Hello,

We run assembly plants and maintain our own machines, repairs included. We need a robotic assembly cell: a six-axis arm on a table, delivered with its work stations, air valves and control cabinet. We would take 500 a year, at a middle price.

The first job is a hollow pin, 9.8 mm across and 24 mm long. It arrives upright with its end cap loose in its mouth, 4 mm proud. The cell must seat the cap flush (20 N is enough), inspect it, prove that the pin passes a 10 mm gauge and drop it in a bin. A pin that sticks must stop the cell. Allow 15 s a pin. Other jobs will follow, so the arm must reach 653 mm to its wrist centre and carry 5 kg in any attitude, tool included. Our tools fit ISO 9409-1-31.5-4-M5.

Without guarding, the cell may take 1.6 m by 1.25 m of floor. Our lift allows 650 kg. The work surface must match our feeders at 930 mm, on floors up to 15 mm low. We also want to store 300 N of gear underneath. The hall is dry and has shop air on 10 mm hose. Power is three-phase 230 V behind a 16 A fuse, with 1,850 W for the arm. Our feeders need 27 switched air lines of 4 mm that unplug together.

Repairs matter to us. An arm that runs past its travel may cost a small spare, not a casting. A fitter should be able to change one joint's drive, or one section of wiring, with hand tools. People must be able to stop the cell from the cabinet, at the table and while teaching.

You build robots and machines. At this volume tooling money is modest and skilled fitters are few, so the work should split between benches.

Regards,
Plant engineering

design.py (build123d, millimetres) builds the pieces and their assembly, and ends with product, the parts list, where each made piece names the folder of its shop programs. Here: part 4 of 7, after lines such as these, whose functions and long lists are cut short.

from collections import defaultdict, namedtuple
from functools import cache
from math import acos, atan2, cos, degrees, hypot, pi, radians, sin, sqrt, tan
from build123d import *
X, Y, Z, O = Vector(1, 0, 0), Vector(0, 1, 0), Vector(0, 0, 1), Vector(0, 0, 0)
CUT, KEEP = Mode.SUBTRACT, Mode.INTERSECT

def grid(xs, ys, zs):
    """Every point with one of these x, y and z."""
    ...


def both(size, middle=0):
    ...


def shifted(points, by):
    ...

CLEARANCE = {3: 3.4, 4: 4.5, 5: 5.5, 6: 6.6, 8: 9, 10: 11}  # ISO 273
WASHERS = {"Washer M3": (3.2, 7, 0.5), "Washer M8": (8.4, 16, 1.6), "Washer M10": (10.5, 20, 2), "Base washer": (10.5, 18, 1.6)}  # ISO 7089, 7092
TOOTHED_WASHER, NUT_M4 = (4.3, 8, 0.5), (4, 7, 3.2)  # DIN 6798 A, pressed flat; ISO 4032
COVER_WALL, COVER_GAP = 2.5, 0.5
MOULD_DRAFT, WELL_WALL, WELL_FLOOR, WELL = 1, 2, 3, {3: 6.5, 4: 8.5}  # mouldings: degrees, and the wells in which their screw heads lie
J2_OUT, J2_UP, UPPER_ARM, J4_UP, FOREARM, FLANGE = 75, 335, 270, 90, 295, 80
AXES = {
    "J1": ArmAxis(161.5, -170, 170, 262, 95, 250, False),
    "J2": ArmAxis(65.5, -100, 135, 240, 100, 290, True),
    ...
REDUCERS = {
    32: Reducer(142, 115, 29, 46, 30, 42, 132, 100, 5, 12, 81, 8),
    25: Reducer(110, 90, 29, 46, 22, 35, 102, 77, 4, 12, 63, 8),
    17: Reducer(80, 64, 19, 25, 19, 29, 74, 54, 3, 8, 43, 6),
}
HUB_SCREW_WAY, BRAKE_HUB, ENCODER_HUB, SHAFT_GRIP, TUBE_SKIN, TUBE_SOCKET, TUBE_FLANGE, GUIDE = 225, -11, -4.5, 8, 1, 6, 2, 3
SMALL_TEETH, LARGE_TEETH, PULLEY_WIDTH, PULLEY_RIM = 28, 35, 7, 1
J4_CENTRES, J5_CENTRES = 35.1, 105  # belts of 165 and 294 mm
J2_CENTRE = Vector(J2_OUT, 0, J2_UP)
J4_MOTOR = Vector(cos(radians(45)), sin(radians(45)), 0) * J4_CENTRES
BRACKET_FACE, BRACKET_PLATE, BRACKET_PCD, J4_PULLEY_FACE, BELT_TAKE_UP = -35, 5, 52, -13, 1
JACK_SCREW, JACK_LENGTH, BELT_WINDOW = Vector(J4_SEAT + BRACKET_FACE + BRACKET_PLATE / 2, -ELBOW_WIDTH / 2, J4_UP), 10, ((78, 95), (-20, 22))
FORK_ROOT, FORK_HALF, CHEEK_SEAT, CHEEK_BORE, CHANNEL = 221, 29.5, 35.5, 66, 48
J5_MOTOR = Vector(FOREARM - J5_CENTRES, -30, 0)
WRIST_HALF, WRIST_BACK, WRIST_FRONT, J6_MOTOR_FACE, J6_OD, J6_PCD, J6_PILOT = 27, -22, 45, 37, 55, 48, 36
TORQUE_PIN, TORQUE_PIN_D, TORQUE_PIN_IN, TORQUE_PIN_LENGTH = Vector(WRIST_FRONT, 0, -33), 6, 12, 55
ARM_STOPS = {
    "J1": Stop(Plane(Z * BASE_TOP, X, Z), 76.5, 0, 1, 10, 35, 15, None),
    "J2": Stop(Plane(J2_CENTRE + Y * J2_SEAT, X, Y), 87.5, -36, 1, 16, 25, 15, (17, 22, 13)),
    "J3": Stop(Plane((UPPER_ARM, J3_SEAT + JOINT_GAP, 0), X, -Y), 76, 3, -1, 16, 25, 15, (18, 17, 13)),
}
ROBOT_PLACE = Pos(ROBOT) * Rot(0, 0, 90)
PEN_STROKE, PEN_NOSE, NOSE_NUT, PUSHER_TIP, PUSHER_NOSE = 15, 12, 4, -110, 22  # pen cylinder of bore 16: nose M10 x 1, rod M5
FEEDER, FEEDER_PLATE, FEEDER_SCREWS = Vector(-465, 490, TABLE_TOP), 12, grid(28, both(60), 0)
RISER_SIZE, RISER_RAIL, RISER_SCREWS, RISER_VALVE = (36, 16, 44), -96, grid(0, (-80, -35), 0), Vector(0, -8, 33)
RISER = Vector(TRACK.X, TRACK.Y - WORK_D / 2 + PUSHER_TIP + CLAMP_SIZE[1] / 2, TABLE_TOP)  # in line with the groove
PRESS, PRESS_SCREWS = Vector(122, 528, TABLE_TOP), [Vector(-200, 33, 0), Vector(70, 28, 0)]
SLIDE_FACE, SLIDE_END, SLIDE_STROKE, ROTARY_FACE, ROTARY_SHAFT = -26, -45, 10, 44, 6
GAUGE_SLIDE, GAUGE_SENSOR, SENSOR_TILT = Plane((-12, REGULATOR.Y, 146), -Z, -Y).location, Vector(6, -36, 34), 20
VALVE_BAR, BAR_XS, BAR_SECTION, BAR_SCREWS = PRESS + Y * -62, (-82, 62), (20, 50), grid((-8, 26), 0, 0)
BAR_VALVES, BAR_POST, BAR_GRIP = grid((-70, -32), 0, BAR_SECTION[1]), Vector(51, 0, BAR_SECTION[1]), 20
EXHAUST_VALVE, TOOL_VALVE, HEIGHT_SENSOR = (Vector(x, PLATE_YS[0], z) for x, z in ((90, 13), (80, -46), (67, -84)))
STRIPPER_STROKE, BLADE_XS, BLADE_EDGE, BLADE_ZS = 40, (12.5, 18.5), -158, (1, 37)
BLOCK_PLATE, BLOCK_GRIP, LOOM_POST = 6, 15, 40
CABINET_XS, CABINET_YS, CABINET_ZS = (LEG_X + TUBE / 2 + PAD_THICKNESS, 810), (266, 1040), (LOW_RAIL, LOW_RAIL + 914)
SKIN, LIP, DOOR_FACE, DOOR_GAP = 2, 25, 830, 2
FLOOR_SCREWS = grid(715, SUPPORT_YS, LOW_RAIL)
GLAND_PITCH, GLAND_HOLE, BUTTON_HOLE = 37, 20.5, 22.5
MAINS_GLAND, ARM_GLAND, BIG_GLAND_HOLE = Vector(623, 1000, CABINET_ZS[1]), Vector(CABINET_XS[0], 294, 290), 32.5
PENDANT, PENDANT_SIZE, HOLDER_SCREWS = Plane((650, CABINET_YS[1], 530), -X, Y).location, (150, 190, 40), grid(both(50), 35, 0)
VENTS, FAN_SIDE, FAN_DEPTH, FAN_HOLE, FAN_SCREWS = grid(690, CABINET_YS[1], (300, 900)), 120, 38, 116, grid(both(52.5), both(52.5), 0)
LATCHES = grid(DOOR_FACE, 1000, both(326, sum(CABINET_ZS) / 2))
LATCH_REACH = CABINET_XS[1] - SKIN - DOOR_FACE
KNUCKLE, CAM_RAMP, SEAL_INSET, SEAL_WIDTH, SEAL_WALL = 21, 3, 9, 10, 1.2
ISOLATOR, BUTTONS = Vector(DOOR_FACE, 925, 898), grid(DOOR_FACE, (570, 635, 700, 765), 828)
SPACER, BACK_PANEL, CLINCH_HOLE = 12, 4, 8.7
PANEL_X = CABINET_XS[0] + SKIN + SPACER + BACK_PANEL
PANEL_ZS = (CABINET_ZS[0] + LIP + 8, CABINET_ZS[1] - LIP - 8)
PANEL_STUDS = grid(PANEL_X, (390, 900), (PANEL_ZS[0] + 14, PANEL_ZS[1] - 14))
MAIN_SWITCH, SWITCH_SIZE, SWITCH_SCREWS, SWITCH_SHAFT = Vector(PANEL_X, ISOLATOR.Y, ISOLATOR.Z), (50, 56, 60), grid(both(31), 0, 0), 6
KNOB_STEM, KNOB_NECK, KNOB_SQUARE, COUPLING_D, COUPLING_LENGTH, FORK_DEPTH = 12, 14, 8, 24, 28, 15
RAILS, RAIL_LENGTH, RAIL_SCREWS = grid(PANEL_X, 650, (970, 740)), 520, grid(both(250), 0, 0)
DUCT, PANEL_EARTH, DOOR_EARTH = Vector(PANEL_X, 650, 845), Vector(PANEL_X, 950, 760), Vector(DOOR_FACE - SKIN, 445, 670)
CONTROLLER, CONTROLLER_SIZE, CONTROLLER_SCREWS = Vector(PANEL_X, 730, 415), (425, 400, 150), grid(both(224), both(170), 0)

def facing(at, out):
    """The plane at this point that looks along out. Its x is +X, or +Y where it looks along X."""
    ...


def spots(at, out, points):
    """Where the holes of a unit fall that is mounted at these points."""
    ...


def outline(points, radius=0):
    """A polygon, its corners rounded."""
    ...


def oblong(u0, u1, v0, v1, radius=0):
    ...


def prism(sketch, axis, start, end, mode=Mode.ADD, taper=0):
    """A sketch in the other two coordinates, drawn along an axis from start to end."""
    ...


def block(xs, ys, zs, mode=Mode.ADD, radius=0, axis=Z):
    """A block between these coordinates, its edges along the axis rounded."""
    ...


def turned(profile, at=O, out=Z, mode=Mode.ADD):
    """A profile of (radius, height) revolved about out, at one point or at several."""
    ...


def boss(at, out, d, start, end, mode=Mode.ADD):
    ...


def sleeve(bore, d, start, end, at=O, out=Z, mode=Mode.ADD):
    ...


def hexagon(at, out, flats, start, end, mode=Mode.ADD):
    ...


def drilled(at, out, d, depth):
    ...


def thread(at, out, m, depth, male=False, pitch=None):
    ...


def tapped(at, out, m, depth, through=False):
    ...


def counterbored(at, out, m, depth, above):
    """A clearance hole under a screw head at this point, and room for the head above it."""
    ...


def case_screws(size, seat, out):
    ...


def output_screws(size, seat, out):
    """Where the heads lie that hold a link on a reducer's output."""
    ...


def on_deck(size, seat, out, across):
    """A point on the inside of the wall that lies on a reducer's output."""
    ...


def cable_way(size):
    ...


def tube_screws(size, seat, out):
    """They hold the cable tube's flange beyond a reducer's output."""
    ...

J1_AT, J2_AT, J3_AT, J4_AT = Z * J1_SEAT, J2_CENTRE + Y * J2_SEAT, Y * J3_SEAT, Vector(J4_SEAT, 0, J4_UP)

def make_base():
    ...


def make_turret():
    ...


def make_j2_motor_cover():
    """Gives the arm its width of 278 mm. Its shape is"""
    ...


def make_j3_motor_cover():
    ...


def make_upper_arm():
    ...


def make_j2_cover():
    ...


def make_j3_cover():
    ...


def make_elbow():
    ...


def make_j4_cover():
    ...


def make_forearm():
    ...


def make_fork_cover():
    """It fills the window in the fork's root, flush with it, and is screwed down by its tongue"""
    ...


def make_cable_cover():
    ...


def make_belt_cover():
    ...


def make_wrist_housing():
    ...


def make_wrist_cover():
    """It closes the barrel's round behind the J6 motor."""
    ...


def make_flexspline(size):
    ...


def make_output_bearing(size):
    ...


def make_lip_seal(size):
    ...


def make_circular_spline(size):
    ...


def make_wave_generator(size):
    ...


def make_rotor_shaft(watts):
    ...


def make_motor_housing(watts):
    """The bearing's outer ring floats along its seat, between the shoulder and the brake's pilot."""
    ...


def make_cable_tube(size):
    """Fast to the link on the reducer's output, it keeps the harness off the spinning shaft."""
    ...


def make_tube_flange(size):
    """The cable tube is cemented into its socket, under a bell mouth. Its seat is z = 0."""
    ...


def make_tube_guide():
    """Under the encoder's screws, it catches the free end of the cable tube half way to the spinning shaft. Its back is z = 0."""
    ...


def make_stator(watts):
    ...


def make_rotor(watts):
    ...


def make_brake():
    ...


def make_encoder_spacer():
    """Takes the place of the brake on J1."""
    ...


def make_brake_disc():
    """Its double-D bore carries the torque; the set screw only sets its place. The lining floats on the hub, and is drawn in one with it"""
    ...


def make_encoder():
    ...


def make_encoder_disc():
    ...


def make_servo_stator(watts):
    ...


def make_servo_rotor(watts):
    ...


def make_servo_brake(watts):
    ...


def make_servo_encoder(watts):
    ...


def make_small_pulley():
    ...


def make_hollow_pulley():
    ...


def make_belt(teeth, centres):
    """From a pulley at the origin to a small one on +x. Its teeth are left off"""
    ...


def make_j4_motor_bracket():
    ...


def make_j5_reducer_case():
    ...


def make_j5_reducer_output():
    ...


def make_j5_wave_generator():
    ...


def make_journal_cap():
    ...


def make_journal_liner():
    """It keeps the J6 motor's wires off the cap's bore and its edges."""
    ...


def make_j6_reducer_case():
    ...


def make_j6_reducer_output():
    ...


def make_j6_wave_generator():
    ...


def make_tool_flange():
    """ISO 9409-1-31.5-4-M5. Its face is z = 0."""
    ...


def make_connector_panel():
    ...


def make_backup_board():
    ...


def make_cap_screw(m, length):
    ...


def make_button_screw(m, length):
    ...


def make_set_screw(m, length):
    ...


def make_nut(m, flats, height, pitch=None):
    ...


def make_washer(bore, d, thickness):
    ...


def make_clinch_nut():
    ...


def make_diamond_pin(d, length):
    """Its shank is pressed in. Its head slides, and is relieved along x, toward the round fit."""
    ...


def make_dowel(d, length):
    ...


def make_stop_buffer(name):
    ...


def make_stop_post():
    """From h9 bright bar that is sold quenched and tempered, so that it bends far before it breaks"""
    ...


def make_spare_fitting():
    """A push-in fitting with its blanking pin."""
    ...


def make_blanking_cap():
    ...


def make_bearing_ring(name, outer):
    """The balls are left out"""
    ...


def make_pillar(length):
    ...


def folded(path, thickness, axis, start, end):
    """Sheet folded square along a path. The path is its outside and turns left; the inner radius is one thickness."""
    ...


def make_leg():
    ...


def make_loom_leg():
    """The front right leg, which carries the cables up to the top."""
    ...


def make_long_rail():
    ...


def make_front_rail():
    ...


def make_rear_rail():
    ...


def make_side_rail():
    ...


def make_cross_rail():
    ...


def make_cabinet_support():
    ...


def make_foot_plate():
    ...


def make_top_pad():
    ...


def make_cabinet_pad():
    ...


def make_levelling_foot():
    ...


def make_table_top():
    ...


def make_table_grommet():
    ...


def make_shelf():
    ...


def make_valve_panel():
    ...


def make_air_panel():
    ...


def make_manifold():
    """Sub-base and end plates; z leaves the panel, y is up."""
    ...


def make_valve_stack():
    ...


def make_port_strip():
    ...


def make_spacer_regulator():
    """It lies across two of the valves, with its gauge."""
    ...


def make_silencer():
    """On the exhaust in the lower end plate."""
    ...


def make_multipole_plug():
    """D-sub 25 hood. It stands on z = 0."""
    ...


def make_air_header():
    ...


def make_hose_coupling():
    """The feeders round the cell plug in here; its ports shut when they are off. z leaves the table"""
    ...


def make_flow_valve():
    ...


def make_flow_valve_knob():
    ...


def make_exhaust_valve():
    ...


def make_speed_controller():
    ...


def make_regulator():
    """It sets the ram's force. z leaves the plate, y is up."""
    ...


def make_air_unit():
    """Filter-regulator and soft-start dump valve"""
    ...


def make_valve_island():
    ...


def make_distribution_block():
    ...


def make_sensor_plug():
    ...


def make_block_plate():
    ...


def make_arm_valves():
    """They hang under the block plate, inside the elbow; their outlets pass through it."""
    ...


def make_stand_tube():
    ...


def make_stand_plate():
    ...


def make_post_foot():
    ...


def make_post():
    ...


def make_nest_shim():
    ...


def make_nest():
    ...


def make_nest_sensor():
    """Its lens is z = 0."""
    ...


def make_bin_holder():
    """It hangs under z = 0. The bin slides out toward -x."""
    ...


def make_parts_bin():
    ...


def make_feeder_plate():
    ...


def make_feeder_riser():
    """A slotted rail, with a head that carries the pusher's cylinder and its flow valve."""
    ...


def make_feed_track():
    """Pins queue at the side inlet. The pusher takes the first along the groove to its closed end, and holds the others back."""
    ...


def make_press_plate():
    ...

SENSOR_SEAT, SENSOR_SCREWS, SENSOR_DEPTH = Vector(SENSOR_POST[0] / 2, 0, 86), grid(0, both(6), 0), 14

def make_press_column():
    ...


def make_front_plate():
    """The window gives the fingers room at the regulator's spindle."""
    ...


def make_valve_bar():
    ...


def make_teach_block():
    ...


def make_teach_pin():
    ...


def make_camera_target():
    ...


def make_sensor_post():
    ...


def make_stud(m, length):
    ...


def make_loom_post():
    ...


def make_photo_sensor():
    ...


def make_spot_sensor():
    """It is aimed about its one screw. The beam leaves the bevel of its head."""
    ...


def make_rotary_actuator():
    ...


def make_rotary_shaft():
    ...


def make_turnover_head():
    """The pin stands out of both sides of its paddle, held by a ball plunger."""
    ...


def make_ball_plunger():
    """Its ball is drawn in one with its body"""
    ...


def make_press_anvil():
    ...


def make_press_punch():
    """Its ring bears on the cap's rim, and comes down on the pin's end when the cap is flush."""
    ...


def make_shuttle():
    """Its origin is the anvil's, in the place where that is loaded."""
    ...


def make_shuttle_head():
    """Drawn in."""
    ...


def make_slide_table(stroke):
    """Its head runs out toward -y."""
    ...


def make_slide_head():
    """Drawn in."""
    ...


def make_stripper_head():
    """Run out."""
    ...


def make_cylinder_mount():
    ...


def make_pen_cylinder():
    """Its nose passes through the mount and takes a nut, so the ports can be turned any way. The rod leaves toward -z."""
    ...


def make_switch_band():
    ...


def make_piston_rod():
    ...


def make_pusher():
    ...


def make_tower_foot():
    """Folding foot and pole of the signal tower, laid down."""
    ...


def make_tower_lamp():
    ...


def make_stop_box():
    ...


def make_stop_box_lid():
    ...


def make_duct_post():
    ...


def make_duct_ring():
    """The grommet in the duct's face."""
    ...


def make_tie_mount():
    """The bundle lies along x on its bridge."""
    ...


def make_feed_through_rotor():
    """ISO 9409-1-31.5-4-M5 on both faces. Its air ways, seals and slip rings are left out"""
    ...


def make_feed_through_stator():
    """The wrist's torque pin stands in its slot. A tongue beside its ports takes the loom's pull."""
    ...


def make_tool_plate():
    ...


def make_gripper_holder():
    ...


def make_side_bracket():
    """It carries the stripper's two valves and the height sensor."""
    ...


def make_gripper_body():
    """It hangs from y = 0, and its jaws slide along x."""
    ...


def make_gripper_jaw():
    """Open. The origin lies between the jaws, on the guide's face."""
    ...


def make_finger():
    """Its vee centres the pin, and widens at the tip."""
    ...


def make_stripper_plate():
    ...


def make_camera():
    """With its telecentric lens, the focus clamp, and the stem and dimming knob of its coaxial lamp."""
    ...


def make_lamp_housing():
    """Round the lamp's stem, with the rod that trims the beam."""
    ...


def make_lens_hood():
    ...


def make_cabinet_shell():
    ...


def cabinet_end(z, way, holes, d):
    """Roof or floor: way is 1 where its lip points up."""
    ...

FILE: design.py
def make_cabinet_roof():
    return cabinet_end(CABINET_ZS[1], -1, MAINS_GLAND, BIG_GLAND_HOLE)


def make_cabinet_floor():
    return cabinet_end(CABINET_ZS[0], 1, FLOOR_SCREWS, 10)


def make_door():
    (near, far), (low, high), edge, bend = CABINET_YS, CABINET_ZS, CABINET_XS[1] + DOOR_GAP, 2 * SKIN + 0.5
    with BuildPart() as p:
        folded([(edge, near), (DOOR_FACE, near), (DOOR_FACE, far), (edge, far)], SKIN, Z, low + bend, high - bend)
        folded([(edge, low), (DOOR_FACE, low), (DOOR_FACE, high), (edge, high)], SKIN, Y, near + bend, far - bend)
        drilled([ISOLATOR, *BUTTONS, *LATCHES], X, BUTTON_HOLE, SKIN)
    return p.part


def make_door_gasket():
    """A hollow sponge profile, 20 mm high when free. The latches squeeze it by 2 mm, with 0.04 N a millimetre of its length, and it is drawn so"""
    (near, far), (low, high) = CABINET_YS, CABINET_ZS
    with BuildPart() as p:
        for wall, mode in ((0, Mode.ADD), (SEAL_WALL, CUT)):
            with BuildPart(mode=mode) as frame:
                for inset, how in ((SEAL_INSET + wall, Mode.ADD), (SEAL_INSET + SEAL_WIDTH - wall, CUT)):
                    block((CABINET_XS[1] + wall, DOOR_FACE - SKIN - wall), (near + inset, far - inset), (low + inset, high - inset), how, 30 - inset, X)
                fillet(frame.faces().sort_by(Axis.X)[0].edges(), 4 - wall)
        drilled(grid(CABINET_XS[1] + 10, both(200, (near + far) / 2), low + SEAL_INSET + SEAL_WIDTH), Z, 2, 2 * SEAL_WALL)  # vents
    return p.part


def make_hinge_knuckle():
    with BuildPart() as p:
        boss(O, Z, 10, *both(KNUCKLE / 2))
        prism(outline([(0, 5), (-13, 5), (-9, -5), (0, -5)]), Z, *both(KNUCKLE / 2))  # its back stops the door
        boss(O, Z, 5.1, *both(KNUCKLE), CUT)
    return p.part


def make_hinge_pin():
    with BuildPart() as p:
        turned([(0, -3 * KNUCKLE), (2, -3 * KNUCKLE), (2.5, 1 - 3 * KNUCKLE), (2.5, -9), (2.57, -8), (2.57, 0), (4, 0), (4, 1), (2, 2), (0, 2)])
    return p.part


def collar(m, length):
    """The threaded neck that passes through a panel."""
    boss(O, Z, m, -length, 0)
    thread(O, Z, m, length, male=True, pitch=1.5)


def make_latch_housing():
    with BuildPart() as p:
        turned([(0, 0), (14, 0), (13, 4), (0, 4)])
        collar(22, 18)
        boss(O, Z, 12.1, -18, 4, CUT)
        prism(outline([(-2, 0), (8.5, 0), (8.5, 4), (4, 8.5), (-2, 8.5)]), Z, -12.1, -5.9, CUT)  # a quarter turn for the lug
    return p.part


def make_latch_barrel():
    with BuildPart() as p:
        turned([(0, LATCH_REACH), (8, LATCH_REACH), (8, -18.1), (6, -18.1), (6, 4.1), (8, 4.1), (8, 6), (0, 6)])
        block(both(1), both(8), (4.5, 6), CUT)
        block((5, 8), (0, 2), (-12, -6))  # stop lug
        block(both(3), both(3), (LATCH_REACH - 2.8, LATCH_REACH))
        tapped(Z * (LATCH_REACH - 2.8), -Z, 4, 10)
    return p.part


def make_latch_cam():
    """Its leading wing is bent away, and draws the door in."""
    face = [(8, LATCH_REACH), (-2, LATCH_REACH), (-14, LATCH_REACH - CAM_RAMP)]
    with BuildPart() as p:
        block((-8, 12), both(8), (LATCH_REACH - 3, LATCH_REACH), radius=2)
        prism(outline(face + [(y, z - 3) for y, z in face[::-1]]), X, 10, 28)
        block(both(3.05), both(3.05), (LATCH_REACH - 3, LATCH_REACH), CUT)
    return p.part


def make_gland(m, bore):
    with BuildPart() as p:
        hexagon(O, Z, m + 4, 0, 5)
        hexagon(O, Z, m + 4, 8, 18)
        turned([(0, 5), (m / 2, 5), (m / 2, 18), (m / 2 + 1.5, 18), (m / 2, 23), (bore / 2 + 2, 26), (0, 26)])
        collar(m, 9)
        boss(O, Z, bore, -9, 26, CUT)
    return p.part


def make_isolator_plate():
    with BuildPart() as p:
        block(both(38), both(38), (0, 18), radius=8)
        fillet(p.faces().sort_by(Axis.Z)[-1].edges(), 3)
        collar(22, KNOB_NECK)
        boss(O, Z, KNOB_STEM + 0.1, -KNOB_NECK, 18, CUT)
        prism(outline([(-4, 0), (16, 0), (16, -6), (6, -16), (-4, -16)]), Z, 5.9, 12.1, CUT)  # a quarter turn for the lug
    return p.part


def make_isolator_knob():
    """Switched off. Its stem passes through the plate and ends in a square"""
    with BuildPart() as p:
        turned([(0, -KNOB_NECK - 0.3), (KNOB_STEM / 2, -KNOB_NECK - 0.3), (KNOB_STEM / 2, 18.1), (30, 18.1), (28, 26), (0, 26)])
        prism(oblong(-34, 34, -8, 8, 5), Z, 26, 48, taper=4)
        block(both(6), both(8), (43, 48), CUT)
        drilled(Vector(0, 10, 35), Y, 8, 20)  # for a padlock, which bolts the knob at OFF; the bolt is left out
        block((5, 14), (-4, 0), (6, 12))  # stop lug
        block(both(KNOB_SQUARE / 2), both(KNOB_SQUARE / 2), (-KNOB_NECK - 9, -KNOB_NECK))
    return p.part


def make_contact_block(width, height, depth):
    """It is screwed onto the neck of a button, behind the panel."""
    with BuildPart() as p:
        block(both(width / 2), both(height / 2), (-depth, 0), radius=3)
        drilled(O, Z, 22, 15)
        thread(O, Z, 22, 15, pitch=1.5)
    return p.part


def make_isolator_switch():
    width, height, depth = SWITCH_SIZE
    with BuildPart() as p:
        block(both(width / 2 + 12), both(10), (0, 4), radius=3)
        block(both(width / 2), both(height / 2), (0, depth), radius=3)
        turned(switch_rotor(0.05), mode=CUT)
        drilled(SWITCH_SCREWS, -Z, CLEARANCE[4], 4)
    return p.part


def switch_rotor(play):
    depth = SWITCH_SIZE[2]
    foot, collar_top = depth - 24 - play, depth - 10 + play
    return [(0, foot), (11 + play, foot), (11 + play, collar_top), (8 + play, collar_top), (8 + play, depth + 8), (0, depth + 8)]


def make_isolator_rotor():
    depth = SWITCH_SIZE[2]
    with BuildPart() as p:
        turned(switch_rotor(0))
        block(both(SWITCH_SHAFT / 2 + 0.03), both(SWITCH_SHAFT / 2 + 0.03), (depth - 20, depth + 8), CUT)
        tapped(Vector(8, 0, depth + 4), X, 3, 5, through=True)
    return p.part


def make_isolator_shaft():
    tip = DOOR_FACE - KNOB_NECK - COUPLING_LENGTH + FORK_DEPTH - 3
    with BuildPart() as p:
        block(both(SWITCH_SHAFT / 2), both(SWITCH_SHAFT / 2), (SWITCH_SIZE[2] - 20, tip - PANEL_X))
        chamfer(p.faces().sort_by(Axis.Z)[-1].edges(), 1.5)
    return p.part


def make_isolator_coupling():
    """It turns with the knob, on the square of its stem. Its fork takes the switch's square shaft as the door shuts."""
    jaw, floor, mouth = SWITCH_SHAFT / 2 + 0.1, FORK_DEPTH - COUPLING_LENGTH, -COUPLING_LENGTH
    with BuildPart() as p:
        boss(O, Z, COUPLING_D, mouth, 0)
        block(both(KNOB_SQUARE / 2 + 0.03), both(KNOB_SQUARE / 2 + 0.03), (-9.5, 0), CUT)
        tapped(Vector(COUPLING_D / 2, 0, -4.5), X, 3, (COUPLING_D - KNOB_SQUARE) / 2, through=True)
        prism(outline([(-jaw, floor), (jaw, floor), (jaw, mouth + 3), (jaw + 3, mouth), (-jaw - 3, mouth), (-jaw, mouth + 3)]), X, *both(COUPLING_D), CUT)
    return p.part


def make_pendant_holder():
    width, _, depth = PENDANT_SIZE
    with BuildPart() as p:
        block(both(width / 2 + 4), (-3, 70), (0, depth + 11), radius=3, axis=Y)
        block(both(width / 2 + 1), (0, 70), (3, depth + 8), CUT)
        block(both(12), (-3, 70), (12, depth + 11), CUT)
        block(both(width / 2 - 15), (20, 70), (12, depth + 11), CUT)
        drilled(HOLDER_SCREWS, -Z, CLEARANCE[4], 3)
    return p.part


def make_teach_pendant():
    """With its screen, keys and stop button"""
    width, height, depth = PENDANT_SIZE
    with BuildPart() as p:
        block(both(width / 2), (0, height), (7, depth + 7), radius=12)
        block(both(55), (70, 140), (depth + 6, depth + 7), CUT, 2)
        drilled(grid(range(-45, 46, 18), (30, 50), depth + 7), Z, 12, 0.5)
        turned([(0, 0), (10, 0), (10, 8), (15, 9), (15, 15), (0, 17)], Vector(45, 165, depth + 7))
    return p.part


def make_button(length):
    with BuildPart() as p:
        turned([(0, 0), (19, 0), (19, 6), (15, 8), (15, length), (12, length), (12, length - 2), (0, length - 2)])
        if length > 30:
            drilled(Vector(-15, 0, length - 14), -X, 11, 3)  # window in the guard
        collar(22, 14)
    return p.part


def make_mushroom():
    with BuildPart() as p:
        turned([(0, 10), (10, 10), (10, 22), (20, 24), (20, 31), (14, 34), (0, 35)])
    return p.part


def make_arm_socket():
    with BuildPart() as p:
        turned([(0, 0), (23, 0), (23, 3), (18, 3), (18, 16), (0, 16)])
        thread(Z * 16, Z, 36, 12, male=True, pitch=1.5)
        collar(32, 10)
    return p.part


def make_air_inlet():
    with BuildPart() as p:
        hexagon(O, Z, 14, 0, 4)
        boss(O, Z, 11, 4, 16)
        collar(12, 14)
    return p.part


def make_arm_plug():
    with BuildPart() as p:
        turned([(18, 5), (24, 5), (24, 26), (21, 28), (21, 58), (16, 66), (16, 80), (0, 80), (0, 16), (18, 16)])
        thread(Z * 16, Z, 36, 11, pitch=1.5)
    return p.part


def make_fan():
    """Frame, hub and guard. Its blades are left out"""
    with BuildPart() as p:
        block(both(FAN_SIDE / 2), both(FAN_SIDE / 2), (-FAN_DEPTH, 0), radius=6)
        sleeve(50, FAN_HOLE, 2 - FAN_DEPTH, 0, mode=CUT)
        with Locations(*grid(range(-40, 41, 8), 0, 1 - FAN_DEPTH)):
            Box(5.5, 90, 2, mode=CUT)
        drilled(FAN_SCREWS, Z, CLEARANCE[4], FAN_DEPTH)
    return p.part


def make_fan_filter():
    """Its mat is left out"""
    with BuildPart() as p:
        block(both(FAN_SIDE / 2 + 2), both(FAN_SIDE / 2 + 2), (0, 10), radius=6)
        drilled(O, -Z, FAN_HOLE, 8)
        with Locations(*grid(0, range(-40, 41, 8), 9)):
            Box(80, 5.5, 2, mode=CUT)
        counterbored(shifted(FAN_SCREWS, Z * 6), Z, 4, 6, 4)
    return p.part


def make_earth_stud():
    with BuildPart() as p:
        turned([(0, 0), (4.5, 0), (4.5, 2), (2, 2), (2, 14), (0, 14)])
        thread(Z * 14, Z, 4, 12, male=True)
    return p.part


def make_collar_stud():
    """The back panel hangs on it, against z = 0."""
    with BuildPart() as p:
        turned([(0, -SPACER), (9, -SPACER), (9, 0), (4, 0), (4, 17), (3, 18), (0, 18)])
        thread(Z * 18, Z, 8, 18, male=True)
    return p.part


def make_back_panel():
    with BuildPart() as p:
        block((PANEL_X - BACK_PANEL, PANEL_X), (322, 985), PANEL_ZS, radius=5, axis=X)
        drilled(PANEL_STUDS, X, 11, BACK_PANEL)
        tapped([*spots([*RAILS, DUCT], X, RAIL_SCREWS), *spots(MAIN_SWITCH, X, SWITCH_SCREWS), PANEL_EARTH], X, 4, BACK_PANEL, through=True)
        drilled(spots(CONTROLLER, X, CONTROLLER_SCREWS), X, CLINCH_HOLE, BACK_PANEL)
    return p.part


def make_mounting_rail():
    """EN 60715, 35 x 7.5."""
    half = [(13.5, 0), (13.5, 6.5), (17.5, 6.5), (17.5, 7.5), (12.5, 7.5), (12.5, 1)]
    with BuildPart() as p:
        prism(outline(half + [(-y, z) for y, z in half[::-1]]), X, *both(RAIL_LENGTH / 2))
        drilled(RAIL_SCREWS, -Z, CLEARANCE[4], 1)
    return p.part


def make_rail_unit(width, height, depth):
    """Switchgear for a 35 mm rail, with a terminal shoulder above and below."""
    half = [(17.5, 7.5), (17.5, 6.5), (16.9, 6.5), (17.5, 4), (height / 2, 4), (height / 2, 0.7 * depth), (height / 4, 0.7 * depth), (height / 4, depth)]
    with BuildPart() as p:
        prism(outline(half + [(-y, z) for y, z in half[::-1]]), X, *both(width / 2))
    return p.part


def make_wiring_duct():
    with BuildPart() as p:
        block(both(RAIL_LENGTH / 2), both(20), (0, 40))
        block(both(RAIL_LENGTH / 2), both(18), (2, 40), CUT)
        with Locations(*grid(range(-240, 241, 20), 0, 25)):
            Box(13, 40, 30, mode=CUT)
        drilled(RAIL_SCREWS, -Z, CLEARANCE[4], 2)
    return p.part


def make_robot_controller():
    width, height, depth = CONTROLLER_SIZE
    with BuildPart() as p:
        block(both(width / 2 + 22), both(height / 2 - 15), (0, 3), radius=4)
        block(both(width / 2), both(height / 2), (0, depth), radius=4)
        with Locations(*grid(range(-150, 151, 30), 100, depth)):
            Box(10, 120, 4, mode=CUT)
        boss(Vector(-width / 2, -60, 75), -X, 44, 0, 30)
        drilled(CONTROLLER_SCREWS, -Z, 7.5, 3)
    return p.part


# ================================================================ Parts list
WHITE, BLUE, GREY, SLATE = "#e9eae4 paint", "#24509a paint", "#aeaea6 paint", "#6d7d90 paint"
WHITE_ABS, CREAM_ABS = "#e9eae4 plastic", "#e0d6b4 plastic"
BLACK, BEIGE, ORANGE, RED, PALE = "black plastic", "#cfc8b8 plastic", "#d9912e plastic", "#b8232e plastic", "#c5c8c8 plastic"
S235, DC01, A356, ALU = "mild steel S235", "steel DC01", "aluminium A356", "aluminium 6061-T6"
PIECES, MAKERS = {}, {}


def made(name, material, finish, maker, *sizes):
    PIECES[name], MAKERS[name] = {"folder": name.lower().replace(" ", "_"), "material": material, "finish": finish}, (maker, sizes)


def bought(name, what, finish, grams, maker, *sizes, **more):
    PIECES[name], MAKERS[name] = {"bought": what, "finish": finish, "grams": grams, **more}, (maker, sizes)


def standard(name, what, maker, *sizes):
    PIECES[name], MAKERS[name] = {"bought": what}, (maker, sizes)


made("Base", A356, BLUE, make_base)
made("Turret", A356, WHITE, make_turret)
made("Upper arm", A356, WHITE, make_upper_arm)
made("Elbow", A356, WHITE, make_elbow)
made("Forearm", A356, WHITE, make_forearm)
made("Wrist housing", A356, WHITE, make_wrist_housing)
made("J2 cover", "ABS", CREAM_ABS, make_j2_cover)
made("J3 cover", "ABS", CREAM_ABS, make_j3_cover)
made("J2 motor cover", "ABS", WHITE_ABS, make_j2_motor_cover)
made("J3 motor cover", "ABS", WHITE_ABS, make_j3_motor_cover)
made("J4 cover", "ABS", WHITE_ABS, make_j4_cover)
made("Cable cover", "ABS", WHITE_ABS, make_cable_cover)
made("Belt cover", "ABS", WHITE_ABS, make_belt_cover)
made("Wrist cover", "ABS", WHITE_ABS, make_wrist_cover)
made("Fork cover", "ABS", WHITE_ABS, make_fork_cover)
made("Tube guide", "ABS", WHITE_ABS, make_tube_guide)
made("Tube flange 34", "ABS", WHITE_ABS, make_tube_flange, 32)
made("Tube flange 24", "ABS", WHITE_ABS, make_tube_flange, 17)
made("Encoder spacer", ALU, "aluminium", make_encoder_spacer)
made("J4 motor bracket", ALU, "aluminium", make_j4_motor_bracket)
made("Small pulley", ALU, "aluminium", make_small_pulley)
made("Hollow pulley", ALU, "aluminium", make_hollow_pulley)
made("Journal cap", ALU, "aluminium", make_journal_cap)
made("Journal liner", "ABS", WHITE_ABS, make_journal_liner)
made("Tool flange", "alloy steel 42CrMo4", "blackened steel", make_tool_flange)
made("Connector panel", DC01, "zinc steel", make_connector_panel)
made("Backup board", "FR4", "green plastic", make_backup_board)
for watts, torque, stator, rotor in ((400, 1.4, 330, 140), (200, 0.7, 200, 75)):
    kit = f"frameless AC servomotor {watts} W 200 V {torque} N m"
    bought(f"Stator {watts} W", kit, "copper", stator, make_stator, watts, material="steel")
    bought(f"Rotor {watts} W", kit, "steel", rotor, make_rotor, watts, material="steel")
    made(f"Motor housing {watts} W", ALU, "aluminium", make_motor_housing, watts)
    made(f"Rotor shaft {watts} W", "steel C45", "blackened steel", make_rotor_shaft, watts)
for size, ratio, grams in ((32, 100, 4100), (25, 100, 2000), (17, 80, 900)):
    made(f"Cable tube {size}", "ABS", WHITE_ABS, make_cable_tube, size)
    for part, share, finish, maker in (("Flexspline", 0.25, "steel", make_flexspline), ("Crossed roller bearing", 0.25, "blackened steel", make_output_bearing),
                                       ("Circular spline", 0.37, "steel", make_circular_spline), ("Wave generator", 0.13, "steel", make_wave_generator),
                                       ("Lip seal", 0.002, "black rubber", make_lip_seal)):
        bought(f"{part} {size}", f"strain wave reducer size {size}, {ratio}:1, hollow, with crossed roller bearing", finish, round(share * grams), maker, size,
               material="rubber NBR" if part == "Lip seal" else "steel")
bought("Brake", "spring-applied brake 24 V 1.5 N m", "blackened steel", 260, make_brake, material="steel")
bought("Brake disc", "spring-applied brake 24 V 1.5 N m", "steel", 35, make_brake_disc, material="steel")
bought("Encoder", "hollow absolute encoder 17 bit 5 V", BLACK, 35, make_encoder, material="aluminium")
bought("Encoder disc", "hollow absolute encoder 17 bit 5 V", "steel", 10, make_encoder_disc, material="steel")
for watts, torque, grams in ((80, 0.25, 580), (50, 0.16, 480)):
    for part, share, finish, maker in (("stator", 0.5, "black paint", make_servo_stator), ("rotor", 0.17, "steel", make_servo_rotor),
                                       ("brake", 0.27, "steel", make_servo_brake), ("encoder", 0.06, BLACK, make_servo_encoder)):
        bought(f"Servo {part} {watts} W", f"AC servomotor {watts} W 200 V {torque} N m, absolute encoder, brake 0.32 N m", finish,
               round(share * grams), maker, watts, material="steel")
J5_UNIT, J6_UNIT = (f"strain wave reducer size {size}, flat, with crossed roller bearing" for size in ("17, 100:1", "14, 50:1"))
bought("J5 reducer case", J5_UNIT, "steel", 190, make_j5_reducer_case, material="steel")
bought("J5 reducer output", J5_UNIT, "steel", 190, make_j5_reducer_output, material="steel")
bought("J5 wave generator", J5_UNIT, "steel", 60, make_j5_wave_generator, material="steel")
bought("J6 reducer case", J6_UNIT, "blackened steel", 130, make_j6_reducer_case, material="steel")
bought("J6 reducer output", J6_UNIT, "steel", 180, make_j6_reducer_output, material="steel")
bought("J6 wave generator", J6_UNIT, "steel", 40, make_j6_wave_generator, material="steel")
bought("J4 belt", "toothed belt HTD 3M, 165 x 6", "black rubber", 3, make_belt, LARGE_TEETH, J4_CENTRES, material="rubber CR")
bought("J5 belt", "toothed belt HTD 3M, 294 x 6", "black rubber", 5, make_belt, SMALL_TEETH, J5_CENTRES, material="rubber CR")
for use, number in (("Rotor", "6805"), ("Wrist", "6803")):
    standard(f"{use} bearing inner ring", f"BEARING {number}", make_bearing_ring, number, False)
    standard(f"{use} bearing outer ring", f"BEARING {number}", make_bearing_ring, number, True)
for length in (25, 40, 60):
    bought(f"Pillar {length}", f"hexagon pillar M3 x {length}, male and female", "brass", length / 5, make_pillar, length, material="brass")
for name, m, length in (("Set screw", 3, 5), ("Hub screw", 3, 4), ("Jack screw", 4, JACK_LENGTH)):
    standard(name, f"ISO4026 M{m}x{length}", make_set_screw, m, length)
made("Stop post", "alloy steel 42CrMo4", "blackened steel", make_stop_post)
for name, stop in ARM_STOPS.items():
    length = stop.pin_in + stop.pin_out
    bought(f"Stop pin {name}", f"hardened dowel pin ISO 8734, {stop.pin} m6 x {length}", "steel", round(0.0062 * stop.pin**2 * length),
           make_dowel, stop.pin + 0.015, length, material="steel")
    if stop.buffer:
        width, thickness, height = stop.buffer
        bought(f"Stop buffer {name}", f"polyurethane bumper block {width} x {height} x {thickness}, 90 Shore A", "#e4e1d4 rubber",
               round(0.0012 * width * thickness * height), make_stop_buffer, name, material="rubber PU")
bought("Torque pin", f"hardened dowel pin ISO 8734, {TORQUE_PIN_D} m6 x {TORQUE_PIN_LENGTH}", "steel", 12, make_dowel, TORQUE_PIN_D + 0.012, TORQUE_PIN_LENGTH, material="steel")
bought("Spare fitting", "push-in fitting M5 for 4 mm hose, blanked", "#27478f plastic", 4, make_spare_fitting, material="brass")
bought("Blanking cap", "screwed blanking cap M5", BLACK, 4, make_blanking_cap, material="PA6")
standard("Base dowel", "ISO2338 6x16", make_dowel, 6, 16)
for name, d, length in (("Base diamond pin", 6, 16), ("Tool diamond pin", 5, 12)):
    bought(name, f"diamond locating pin {d} x {length}, hardened", "steel", 2, make_diamond_pin, d, length, material="steel")
standard("Stud", "ROD M6x25", make_stud, 6, 25)
standard("Loom post stud", "ROD M4x12", make_stud, 4, 12)
standard("Nut M3", "ISO4032 M3", make_nut, 3, 5.5, 2.4)
standard("Nut M4", "ISO4032 M4", make_nut, *NUT_M4)
standard("Nut M8", "ISO4032 M8", make_nut, 8, 13, 6.8)
standard("Clinch nut", "CLINCH M6", make_clinch_nut)
for m in (3, 8, 10):
    standard(f"Washer M{m}", f"ISO7089 M{m}", make_washer, *WASHERS[f"Washer M{m}"])
bought("Base washer", "hardened washer ISO 7092, 10.5 x 18", "blackened steel", 2, make_washer, *WASHERS["Base washer"], material="steel")
bought("Toothed washer", "serrated lock washer DIN 6798 A, 4.3", "zinc steel", 0.1, make_washer, *TOOTHED_WASHER, material="steel")
standard("Earth nut", "ISO4032 M4", make_nut, *NUT_M4)
standard("Earth screw", "ISO4762 M4x16", make_cap_screw, 4, 16)
standard("Bond screw", "ISO7380 M4x8", make_button_screw, 4, 8)
standard("Foot lock nut", "ISO4035 M20", make_nut, 20, 30, 10)
bought("Arm socket", "circular socket, 48 pins, 250 V", "#3b3d38 paint", 90, make_arm_socket, material="aluminium")
bought("Air inlet", "bulkhead push-in union for 4 mm hose", "chrome", 20, make_air_inlet, material="brass")
bought("Arm valves", "valve manifold, 3 double solenoid valves 24 V", "#3d7fb5 plastic", 140, make_arm_valves, material="aluminium")
bought("Arm plug", "circular plug, 48 pins, 250 V", "#26282a paint", 220, make_arm_plug, material="aluminium")

made("Leg", S235, GREY, make_leg)
made("Loom leg", S235, GREY, make_loom_leg)
made("Long rail", S235, GREY, make_long_rail)
made("Front rail", S235, GREY, make_front_rail)
made("Rear rail", S235, GREY, make_rear_rail)
made("Side rail", S235, GREY, make_side_rail)
made("Cross rail", S235, GREY, make_cross_rail)
made("Cabinet support", S235, GREY, make_cabinet_support)
made("Foot plate", S235, GREY, make_foot_plate)
made("Top pad", S235, GREY, make_top_pad)
made("Cabinet pad", S235, GREY, make_cabinet_pad)
made("Table top", S235, GREY, make_table_top)
made("Shelf", S235, "#9a9b96 paint", make_shelf)
made("Valve panel", S235, GREY, make_valve_panel)
made("Air panel", S235, "#8c8c88 paint", make_air_panel)
bought("Table grommet", "cable grommet 60", "#a3a39d rubber", 12, make_table_grommet, material="rubber EPDM")
bought("Levelling foot", "levelling foot M20, 100 across", "steel", 900, make_levelling_foot, material="steel")
MANIFOLD = "valve manifold, 10 solenoid valves 24 V"

bought("Manifold", MANIFOLD, BEIGE, 900, make_manifold, material="aluminium")
bought("Valve stack", MANIFOLD, PALE, 600, make_valve_stack)
bought("Port strip", MANIFOLD, "#2c3340 plastic", 100, make_port_strip)
bought("Spacer regulator", MANIFOLD, "aluminium", 80, make_spacer_regulator)
bought("Silencer", MANIFOLD, BLACK, 6, make_silencer)
bought("Multipole plug", "D-sub 25 plug with hood", BEIGE, 40, make_multipole_plug)
bought("Air header", "air header, 4 push-in ports", "aluminium", 220, make_air_header, material="aluminium")
bought("Hose coupling", "self-sealing multi-coupling for 27 hoses of 4 mm, with foot", "aluminium", 320, make_hose_coupling, material="aluminium")
bought("Flow valve", "one-way flow control valve, stud M5", "chrome", 36, make_flow_valve, material="brass")
bought("Flow valve knob", "one-way flow control valve, stud M5", "white plastic", 3, make_flow_valve_knob, material="PA6")
bought("Exhaust valve", "quick exhaust valve with silencer, stud M5", "brass", 28, make_exhaust_valve, material="brass")
bought("Speed controller", "speed controller M5 for 4 mm hose", "#d2504a plastic", 5, make_speed_controller, material="brass")
bought("Regulator", "miniature pressure regulator with gauge", "#55595c paint", 80, make_regulator, material="aluminium")
bought("Air unit", "filter-regulator with soft-start dump valve 24 V", PALE, 900, make_air_unit, material="aluminium")
bought("Valve island", "valve manifold, 8 solenoid valves 24 V", BEIGE, 1200, make_valve_island, material="aluminium")

made("Stand tube", S235, SLATE, make_stand_tube)
made("Stand plate", S235, SLATE, make_stand_plate)
made("Post foot", ALU, "aluminium", make_post_foot)
made("Post", ALU, "#8e908e paint", make_post)
made("Nest shim", S235, "blackened steel", make_nest_shim)
made("Nest", ALU, "#a39a8a paint", make_nest)
made("Feeder plate", S235, "blackened steel", make_feeder_plate)
made("Feeder riser", ALU, "black anodised aluminium", make_feeder_riser)
made("Feed track", "steel C45", "blackened steel", make_feed_track)
made("Press plate", S235, "blackened steel", make_press_plate)
made("Press column", ALU, "#6f7476 paint", make_press_column)
made("Front plate", ALU, "#8e908e paint", make_front_plate)
made("Valve bar", ALU, "black paint", make_valve_bar)
made("Teach block", ALU, "aluminium", make_teach_block)
made("Teach pin", "brass C360", "brass", make_teach_pin)
made("Camera target", ALU, "#7d6a58 paint", make_camera_target)
made("Press anvil", "steel C45", "blackened steel", make_press_anvil)
made("Press punch", "steel C45", "blackened steel", make_press_punch)
made("Turnover head", ALU, "black paint", make_turnover_head)
made("Sensor post", ALU, "aluminium", make_sensor_post)
made("Cylinder mount", ALU, "aluminium", make_cylinder_mount)
made("Pusher", "brass C360", "brass", make_pusher)
made("Block plate", ALU, "aluminium", make_block_plate)
made("Tool plate", ALU, "aluminium", make_tool_plate)
made("Gripper holder", ALU, "aluminium", make_gripper_holder)
made("Side bracket", ALU, "aluminium", make_side_bracket)
made("Finger", "brass C360", "brass", make_finger)
made("Stripper plate", ALU, "#8f8876 paint", make_stripper_plate)
CYLINDER, GRIPPER_UNIT, TOWER_UNIT = "air cylinder, bore 16, stroke 15", "parallel gripper, air cylinder of bore 16", "signal tower 24 V, folding foot"
bought("Air cylinder", CYLINDER, "chrome", 45, make_pen_cylinder, material="stainless steel")
bought("Piston rod", CYLINDER, "chrome", 15, make_piston_rod, material="stainless steel")
bought("Switch band", CYLINDER, PALE, 5, make_switch_band, material="PA6")
bought("Nose nut", "thin nut M10 x 1, 14 across flats", "zinc steel", 3, make_nut, 10, 14, NOSE_NUT, 1, material="steel")
FEED_UNIT = "rotary feed-through for a robot flange, 6 air ways, 18 slip rings 24 V"
bought("Feed-through rotor", FEED_UNIT, "aluminium", 230, make_feed_through_rotor, material="aluminium")
bought("Feed-through stator", FEED_UNIT, "black paint", 250, make_feed_through_stator, material="aluminium")
bought("Gripper body", GRIPPER_UNIT, "chrome", 110, make_gripper_body, material="stainless steel")
bought("Gripper jaw", GRIPPER_UNIT, "steel", 8, make_gripper_jaw, material="steel")
SLIDE_UNIT, ROTARY_UNIT = "twin-rod air cylinder, bore 8, stroke 10", "rotary vane air actuator, 180 degrees"
bought("Slide table", SLIDE_UNIT, "#77797a paint", 125, make_slide_table, SLIDE_STROKE, material="aluminium")
bought("Slide head", SLIDE_UNIT, "aluminium", 45, make_slide_head, material="aluminium")
STRIPPER_UNIT = f"twin-rod air cylinder, bore 8, stroke {STRIPPER_STROKE}"
bought("Stripper slide", STRIPPER_UNIT, "#77797a paint", 120, make_slide_table, STRIPPER_STROKE, material="aluminium")
bought("Stripper head", STRIPPER_UNIT, "aluminium", 52, make_stripper_head, material="aluminium")
bought("Nest sensor", "threaded miniature photoelectric sensor M4, 24 V", "chrome", 3, make_nest_sensor, material="brass")
bought("Bin holder", "under-bench runner frame for a parts bin", PALE, 30, make_bin_holder, material="ABS")
bought("Parts bin", "parts bin 100 x 150 x 80", "grey plastic", 100, make_parts_bin, material="PP")
for name, finish, grams, maker in (("Shuttle", "#77797a paint", 150, make_shuttle), ("Shuttle head", "aluminium", 55, make_shuttle_head)):
    bought(name, "twin-rod air cylinder, bore 10, stroke 50", finish, grams, maker, material="aluminium")
bought("Ball plunger", "spring ball plunger M4 x 9, 4 N", "blackened steel", 0.6, make_ball_plunger, material="steel")
bought("Rotary actuator", ROTARY_UNIT, "black paint", 120, make_rotary_actuator, material="aluminium")
bought("Rotary shaft", ROTARY_UNIT, "steel", 20, make_rotary_shaft, material="steel")
bought("Camera", "inspection camera with lens, 24 V", "black paint", 190, make_camera, material="aluminium")
bought("Lens hood", "inspection camera with lens, 24 V", "chrome", 20, make_lens_hood, material="aluminium")
bought("Lamp housing", "inspection camera with lens, 24 V", "chrome", 20, make_lamp_housing, material="aluminium")
bought("Height sensor", "photoelectric distance sensor 24 V", "#9a9c9e plastic", 15, make_photo_sensor)
bought("Spot sensor", "laser spot sensor 24 V", "#dcae32 plastic", 10, make_spot_sensor)
bought("Photo sensor", "photoelectric sensor 24 V", "#4a2428 plastic", 15, make_photo_sensor)
bought("Distribution block", "sensor distribution block, 8 x M12", ORANGE, 160, make_distribution_block)
bought("Sensor plug", "M12 plug, 4 pins", "#3c3c3e plastic", 12, make_sensor_plug)
bought("Tower foot", TOWER_UNIT, PALE, 450, make_tower_foot, material="aluminium")
for lamp, colour in (("Green", "#17594e"), ("Amber", "#d8702a"), ("Red", "#a51f30")):
    bought(f"{lamp} lamp", TOWER_UNIT, f"{colour} plastic", 50, make_tower_lamp)
bought("Stop box", "push-button box", "#b9b8ac plastic", 90, make_stop_box, material="PC")
bought("Stop box lid", "lid of a push-button box", "#b9b8ac plastic", 50, make_stop_box_lid, material="PC")
bought("Duct post", "upright wiring duct with foot", "#d6d5c8 plastic", 120, make_duct_post, material="PVC")
bought("Duct ring", "edge guard for a wiring duct", "#77787a rubber", 15, make_duct_ring, material="rubber EPDM")
bought("Tie mount", "cable tie mount", BLACK, 1, make_tie_mount, material="PA6")
bought("Steel tie mount", "stainless cable tie mount", "steel", 3, make_tie_mount, material="stainless steel")
made("Loom post", ALU, "aluminium", make_loom_post)

made("Cabinet shell", DC01, GREY, make_cabinet_shell)
made("Cabinet roof", DC01, GREY, make_cabinet_roof)
made("Cabinet floor", DC01, GREY, make_cabinet_floor)
made("Door", DC01, GREY, make_door)
made("Back panel", S235, "zinc steel", make_back_panel)
bought("Collar stud", "weld stud M8 x 18 with a collar of 12", "copper", 30, make_collar_stud, material=S235)
bought("Door gasket", "hollow sponge rubber door seal 10 x 20", "#3a3a3c rubber", 120, make_door_gasket, material="rubber EPDM")
bought("Fan", "axial fan 120 x 38, 24 V 6 W, with finger guard", BLACK, 260, make_fan, material="PBT")
bought("Fan filter", "filter guard for a 120 mm fan", PALE, 50, make_fan_filter, material="ABS")
bought("Hinge knuckle", "weld-on hinge knuckle 21", GREY, 15, make_hinge_knuckle, material=S235)
bought("Earth stud", "flanged weld stud M4 x 12", "copper", 2, make_earth_stud, material=S235)
bought("Hinge pin", "knurled hinge pin 5 x 63", "zinc steel", 10, make_hinge_pin, material="steel")
bought("Latch housing", "quarter-turn latch", "dark grey paint", 35, make_latch_housing, material="zinc")
bought("Latch barrel", "quarter-turn latch", "zinc steel", 25, make_latch_barrel, material="zinc")
bought("Latch cam", "ramped cam for a quarter-turn latch", "zinc steel", 12, make_latch_cam, material="steel")
bought("Gland", "cable gland M20", "#26282e plastic", 10, make_gland, 20, 8, material="PA6")
bought("Small gland", "cable gland M12", "#26282e plastic", 4, make_gland, 12, 4, material="PA6")
bought("Large gland", "cable gland M32", "zinc steel", 70, make_gland, 32, 20, material="brass")
for m in (12, 20, 22, 32):
    bought(f"Lock nut M{m}", f"panel lock nut M{m} x 1.5", "zinc steel", m / 3, make_nut, m, m + 5, 4, 1.5, material="brass")
bought("Isolator plate", "isolator handle", "#e3b422 plastic", 60, make_isolator_plate)
bought("Isolator knob", "isolator handle", RED, 40, make_isolator_knob)
bought("Isolator coupling", "door coupling for a square shaft of 6", "zinc steel", 60, make_isolator_coupling, material="zinc")
bought("Isolator shaft", "square shaft 6 x 180", "zinc steel", 51, make_isolator_shaft, material="steel")
bought("Isolator switch", "main switch 3 poles 25 A 400 V, base mounted", PALE, 140, make_isolator_switch)
bought("Isolator rotor", "main switch 3 poles 25 A 400 V, base mounted", BLACK, 10, make_isolator_rotor)
bought("Pendant holder", "wall holder for a teach pendant", BLACK, 110, make_pendant_holder, material="ABS")
bought("Teach pendant", "teach pendant 24 V with stop button and enabling switch", "#4a4c50 plastic", 900, make_teach_pendant, material="ABS")
bought("Contact block", "contact block, two channels, 24 V", BLACK, 30, make_contact_block, 30, 34, 40)
bought("Guarded button", "guarded push button 22", "chrome", 60, make_button, 42)
bought("Flush button", "flush push button 22", "chrome", 40, make_button, 12)
bought("Stop button collar", "emergency stop button 22", "chrome", 40, make_button, 12)
bought("Stop button", "emergency stop button 22", RED, 15, make_mushroom)
bought("Mounting rail", "top-hat rail 35 x 7.5", "zinc steel", 180, make_mounting_rail, material="steel")
bought("Wiring duct", "wiring duct 40 x 40", "grey plastic", 170, make_wiring_duct, material="PVC")
bought("Robot controller", "six-axis robot controller 200 V 1.85 kVA with safety board", "#d9d6c8 paint", 19000, make_robot_controller, material="steel")
# Switchgear: what it is, rail, places along the rail, sizes, grams
SWITCHGEAR = {
    "Breaker": ("circuit breaker 3 poles 10 A 400 V", 0, (-200,), (54, 86, 74), 360),
    "Contactor": ("contactor 3 poles 18 A, coil 24 V with suppressor", 0, (-120, -60), (45, 80, 90), 480),
    "Power supply": ("power supply 230 V to 24 V 15 A", 0, (20,), (65, 125, 115), 1000),
    "Vision controller": ("vision controller 24 V for one camera", 0, (100,), (50, 110, 100), 500),
    "Circuit protector": ("electronic circuit protector 24 V, 6 channels, each set to 4 A", 0, (145,), (36, 90, 70), 140),
    "Mains terminals": ("terminal blocks 4 mm2, 3 poles and 8 bridged earth blocks", 0, (200,), (70, 50, 48), 190),
    "Terminal row": ("fused terminal module 24 V, 8 M12 sockets wired through to 3 D-sub sockets and spring terminals", 1, (-160,), (170, 50, 48), 300),
    "Safety relay": ("safety relay 24 V, stop and guard inputs of two channels, instant and delayed contacts of 6 A", 1, (-30,), (68, 100, 115), 450),
    "Logic controller": ("logic controller 24 V, two Ethernet ports, side bus", 1, (55,), (90, 90, 85), 400),
    "Input card": ("side bus card, 32 inputs 24 V", 1, (118,), (35, 90, 85), 150),
    "Output card": ("side bus card, 32 outputs 24 V 0.5 A in two groups", 1, (153.5, 189), (35, 90, 85), 180),
}
for name, (what, _, _, sizes, grams) in SWITCHGEAR.items():
    bought(name, what, "#e3b422 plastic" if name == "Safety relay" else PALE, grams, make_rail_unit, *sizes)


# ================================================================ Assembly
# Set screws, and the screws of arm, tool and stations that clamp metal, take medium thread lock. Those on ABS take none: it would craze.
PLACES, BODIES, TIES, LUGS = defaultdict(list), defaultdict(list, frame=[]), {}, {}
JOINS, JOINTS, COUPLES, FOLLOWERS, DRIVES, STOPS = [], [], [], [], [], []


class Link:
    """A frame of coordinates on one of the bodies."""

    def __init__(self, body, place):
        self.body, self.place = body, place

    def __mul__(self, place):
        return Link(self.body, self.place * place)

    def on(self, at, out=Z):
        return self * facing(at, out).location

    def of(self, body):
        return Link(body, self.place)

    def point(self, *p):
        return (self.place * Pos(Vector(*p))).position

    def way(self, *v):
        return (self.point(*v) - self.point(O)).normalized()

    def add(self, name):
        PLACES[name].append(self.place)
        BODIES[self.body].append(f"{name}-{len(PLACES[name])}")
        return BODIES[self.body][-1]


class Steps(list):
    """An order of assembly. Each piece comes from the side that way points to, in its link's frame."""

    def step(self, copies, way, travel=150, **more):
        self.append({"put": copies, **(more or {"from": way, "travel": travel})})
        return copies

    def put(self, name, link, way=Z, travel=150, **more):
        return self.step([link.add(name)], link.way(way), travel, **more)[0]

    def each(self, name, link, points, out, travel=60, then=None):
        more = {"path": [link.way(out) * travel, link.way(then) * then.length]} if then else {}
        return self.step([link.on(p, out).add(name) for p in points], link.way(out), travel, **more)

    def screws(self, link, m, length, points, out, button=False, then=None, washer=None, well=0):
        if washer:
            self.each(washer, link, points, out, length + 2, then)
            points = shifted(points, out * WASHERS[washer][2])
        name = f"{'Button' if button else 'Cap'} screw M{m}x{length}"
        standard(name, f"{'ISO7380' if button else 'ISO4762'} M{m}x{length}", make_button_screw if button else make_cap_screw, m, length)
        if button:
            PIECES[name]["finish"] = "zinc steel"
        return self.each(name, link, points, out, length + 2 + well, then)

    def mount(self, name, link, m, length, points, grip, travel=100):
        """A unit that lies on z = 0 of its link and is screwed down."""
        copy = self.put(name, link, Z, travel)
        self.screws(link, m, length, shifted(points, Z * grip), Z)
        return copy

    def group(self, name, steps, way, travel=200):
        self.append({"group": name, "steps": steps})
        self.step([f"@{name}"], way, travel)


def join(how, first, *others):
    JOINS.extend([first, other, how] for other in others)


def joint(name, kind, on, moves, **more):
    """A joint along or about z of the moving link."""
    JOINTS.append({"name": name, "type": kind, "on": on.body, "moves": moves.body, "at": moves.point(O), "axis": moves.way(Z), **more})


def arm_axis(name, on, moves, stator, rotor):
    a = AXES[name]
    joint(name, "hinge", on, moves, range=[a.low - a.pose, a.high - a.pose])
    DRIVES.append({"joint": name, "by": [stator, rotor], "rated": a.rated, "peak": a.peak, "speed": a.speed, "brake": a.brake})


CELL = Link("frame", Location())
BASE = CELL * ROBOT_PLACE
TURRET = BASE.of("turret") * Rot(0, 0, AXES["J1"].pose)
UPPER = TURRET.of("upper arm") * Pos(J2_CENTRE) * Rot(0, AXES["J2"].pose - 90, 0)
ELBOW = UPPER.of("elbow") * Pos(UPPER_ARM, 0, 0) * Rot(0, AXES["J3"].pose, 0)
FORE = ELBOW.of("forearm") * Pos(0, 0, J4_UP) * Rot(AXES["J4"].pose, 0, 0)
WRIST = FORE.of("wrist") * Pos(FOREARM, 0, 0) * Rot(0, AXES["J5"].pose, 0)
TOOL = WRIST.of("tool") * Pos(FLANGE, 0, 0) * Rot(AXES["J6"].pose, 0, 0)
CASTINGS = (BASE, TURRET, UPPER, ELBOW, FORE)
DOOR, HOLDER = CELL.of("door"), CELL * PENDANT
J1_DRIVE, J2_DRIVE, J3_DRIVE = TURRET.on(J1_AT, -Z) * Rot(0, 0, -30), TURRET.on(J2_AT, Y) * Rot(0, 0, 60), ELBOW.on(J3_AT, Y) * Rot(0, 0, 120)
J4_DRIVE, J5_DRIVE, J6_DRIVE = ELBOW.on(J4_AT, X), FORE.on((FOREARM, -CHEEK_SEAT, 0), Y), WRIST.on(X * WRIST_FRONT, X)
J4_SERVO = J4_DRIVE * Pos(J4_MOTOR + Z * BRACKET_FACE) * Rot(0, 0, 180)
J5_SERVO, J6_SERVO = FORE.on(J5_MOTOR, -Y) * Rot(0, 0, 90), WRIST.on(X * J6_MOTOR_FACE, X)
FEED_STATOR, COLUMN, FEED_MOUNT = WRIST * Pos(FLANGE, 0, 0), CELL.on(PRESS + Z * FEEDER_PLATE), CELL.on(RISER + Z * RISER_SIZE[2]) * Rot(0, 0, 180)
CAP_SENSOR = COLUMN.of("gauge") * GAUGE_SLIDE * Pos(GAUGE_SENSOR) * Rot(0, 0, 90 - SENSOR_TILT)
PIN_SENSOR = CELL.on(VALVE_BAR + BAR_POST + SENSOR_SEAT, X) * Pos(SENSOR_SCREWS[0]) * Rot(0, 0, 180)
FLOW_VALVES = [CELL.on(RISER + RISER_VALVE, -Y), *(CELL.on(VALVE_BAR + at) * Rot(0, 0, -90) for at in BAR_VALVES), TOOL.on(TOOL_VALVE, Y) * Rot(0, 0, -90)]


def fit_tie(steps, name, link, pillar=0, stuck_on=None, mount="Tie mount", screw=6, then=None):
    """A mount for a cable tie, screwed down or stuck on. In a closed room it comes from the side that then points to."""
    way = {"path": [link.way(Z) * 8, link.way(then) * then.length]} if then else {}
    if pillar:
        steps.put(f"Pillar {pillar}", link, Z, 60, **way)
    link = link * Pos(0, 0, pillar)
    TIES[name] = steps.put(mount, link, **way), link
    if stuck_on:
        join("glue", stuck_on, TIES[name][0])
    else:
        steps.screws(link, 3, screw, [Z * 1.5], Z, True)


def fit_loom_ties(steps, link, ties, out, turn=0, then=None):
    for name, at in ties.items():
        fit_tie(steps, name, link.on(at, out) * Rot(0, 0, turn), mount="Steel tie mount", then=then)


def fit_loom_post(steps, name, link):
    steps.put("Loom post stud", link * Pos(0, 0, 6))
    steps.put("Loom post", link)
    fit_tie(steps, name, link * Pos(0, 0, LOOM_POST), mount="Steel tie mount")


def fit_lug(steps, name, fastener, link, at, out, travel=20, then=None):
    """An earth screw or nut over a toothed washer. It holds one ring terminal, with one wire."""
    seat = at + out * TOOTHED_WASHER[2]
    steps.each("Toothed washer", link, [at], out, travel, then)
    LUGS[name] = steps.each(fastener, link, [seat], out, travel, then)[0], link, seat, out


def fit_earth_nuts(steps, name, link, at, out):
    """The first nut makes the stud fast; the second holds the terminal, and comes off without loosening the first."""
    fit_lug(steps, f"{name} seat", "Earth nut", link, at, out, 60)
    fit_lug(steps, name, "Earth nut", link, at + out * (TOOTHED_WASHER[2] + NUT_M4[2]), out, 60)


def fit_motor_cover(s, name, link, screws, tie, top):
    """With the mount for the outer conduit bolted through its crown."""
    cover = Steps()
    cover.put(name, link)
    fit_tie(cover, tie, top, mount="Steel tie mount", screw=8)
    cover.each("Washer M3", top, [Z * -COVER_WALL], -Z)
    cover.each("Nut M3", top, [Z * (-COVER_WALL - WASHERS["Washer M3"][2])], -Z)
    s.group(f"{tie} cover", cover, link.way(Z), 100)
    s.screws(link, 4, 10, shifted(screws, Z * WELL_FLOOR), Z)


def reducer(steps, size, case, output, rotor, case_turns=False):
    parts = [case.add(f"{part} {size}") for part in ("Flexspline", "Crossed roller bearing", "Lip seal")]
    generator, *_, spline = steps.step([rotor.add(f"Wave generator {size}"), *parts, output.add(f"Circular spline {size}")], case.way(Z))
    return [generator, parts[0] if case_turns else spline]


def bolt_case(steps, size, case):
    unit = REDUCERS[size]
    steps.screws(case, unit.screw, unit.flange + 2 * unit.screw, case_screws(size, Z * unit.flange, Z), Z)


def bolt_output(steps, name, size, output):
    unit = REDUCERS[size]
    steps.screws(output, unit.screw, 2 * unit.wall, output_screws(size, O, Z), Z)
    lining = Steps()
    flange = lining.put(f"Tube flange {cable_way(size)}", output.on(on_deck(size, O, Z, O)))
    join("glue", flange, lining.put(f"Cable tube {size}", output, -Z))  # solvent cement
    steps.group(f"{name} cable tube", lining, output.way(Z), 300)
    steps.screws(output, 3, unit.wall, shifted(tube_screws(size, O, Z), Z * TUBE_FLANGE), Z, True)
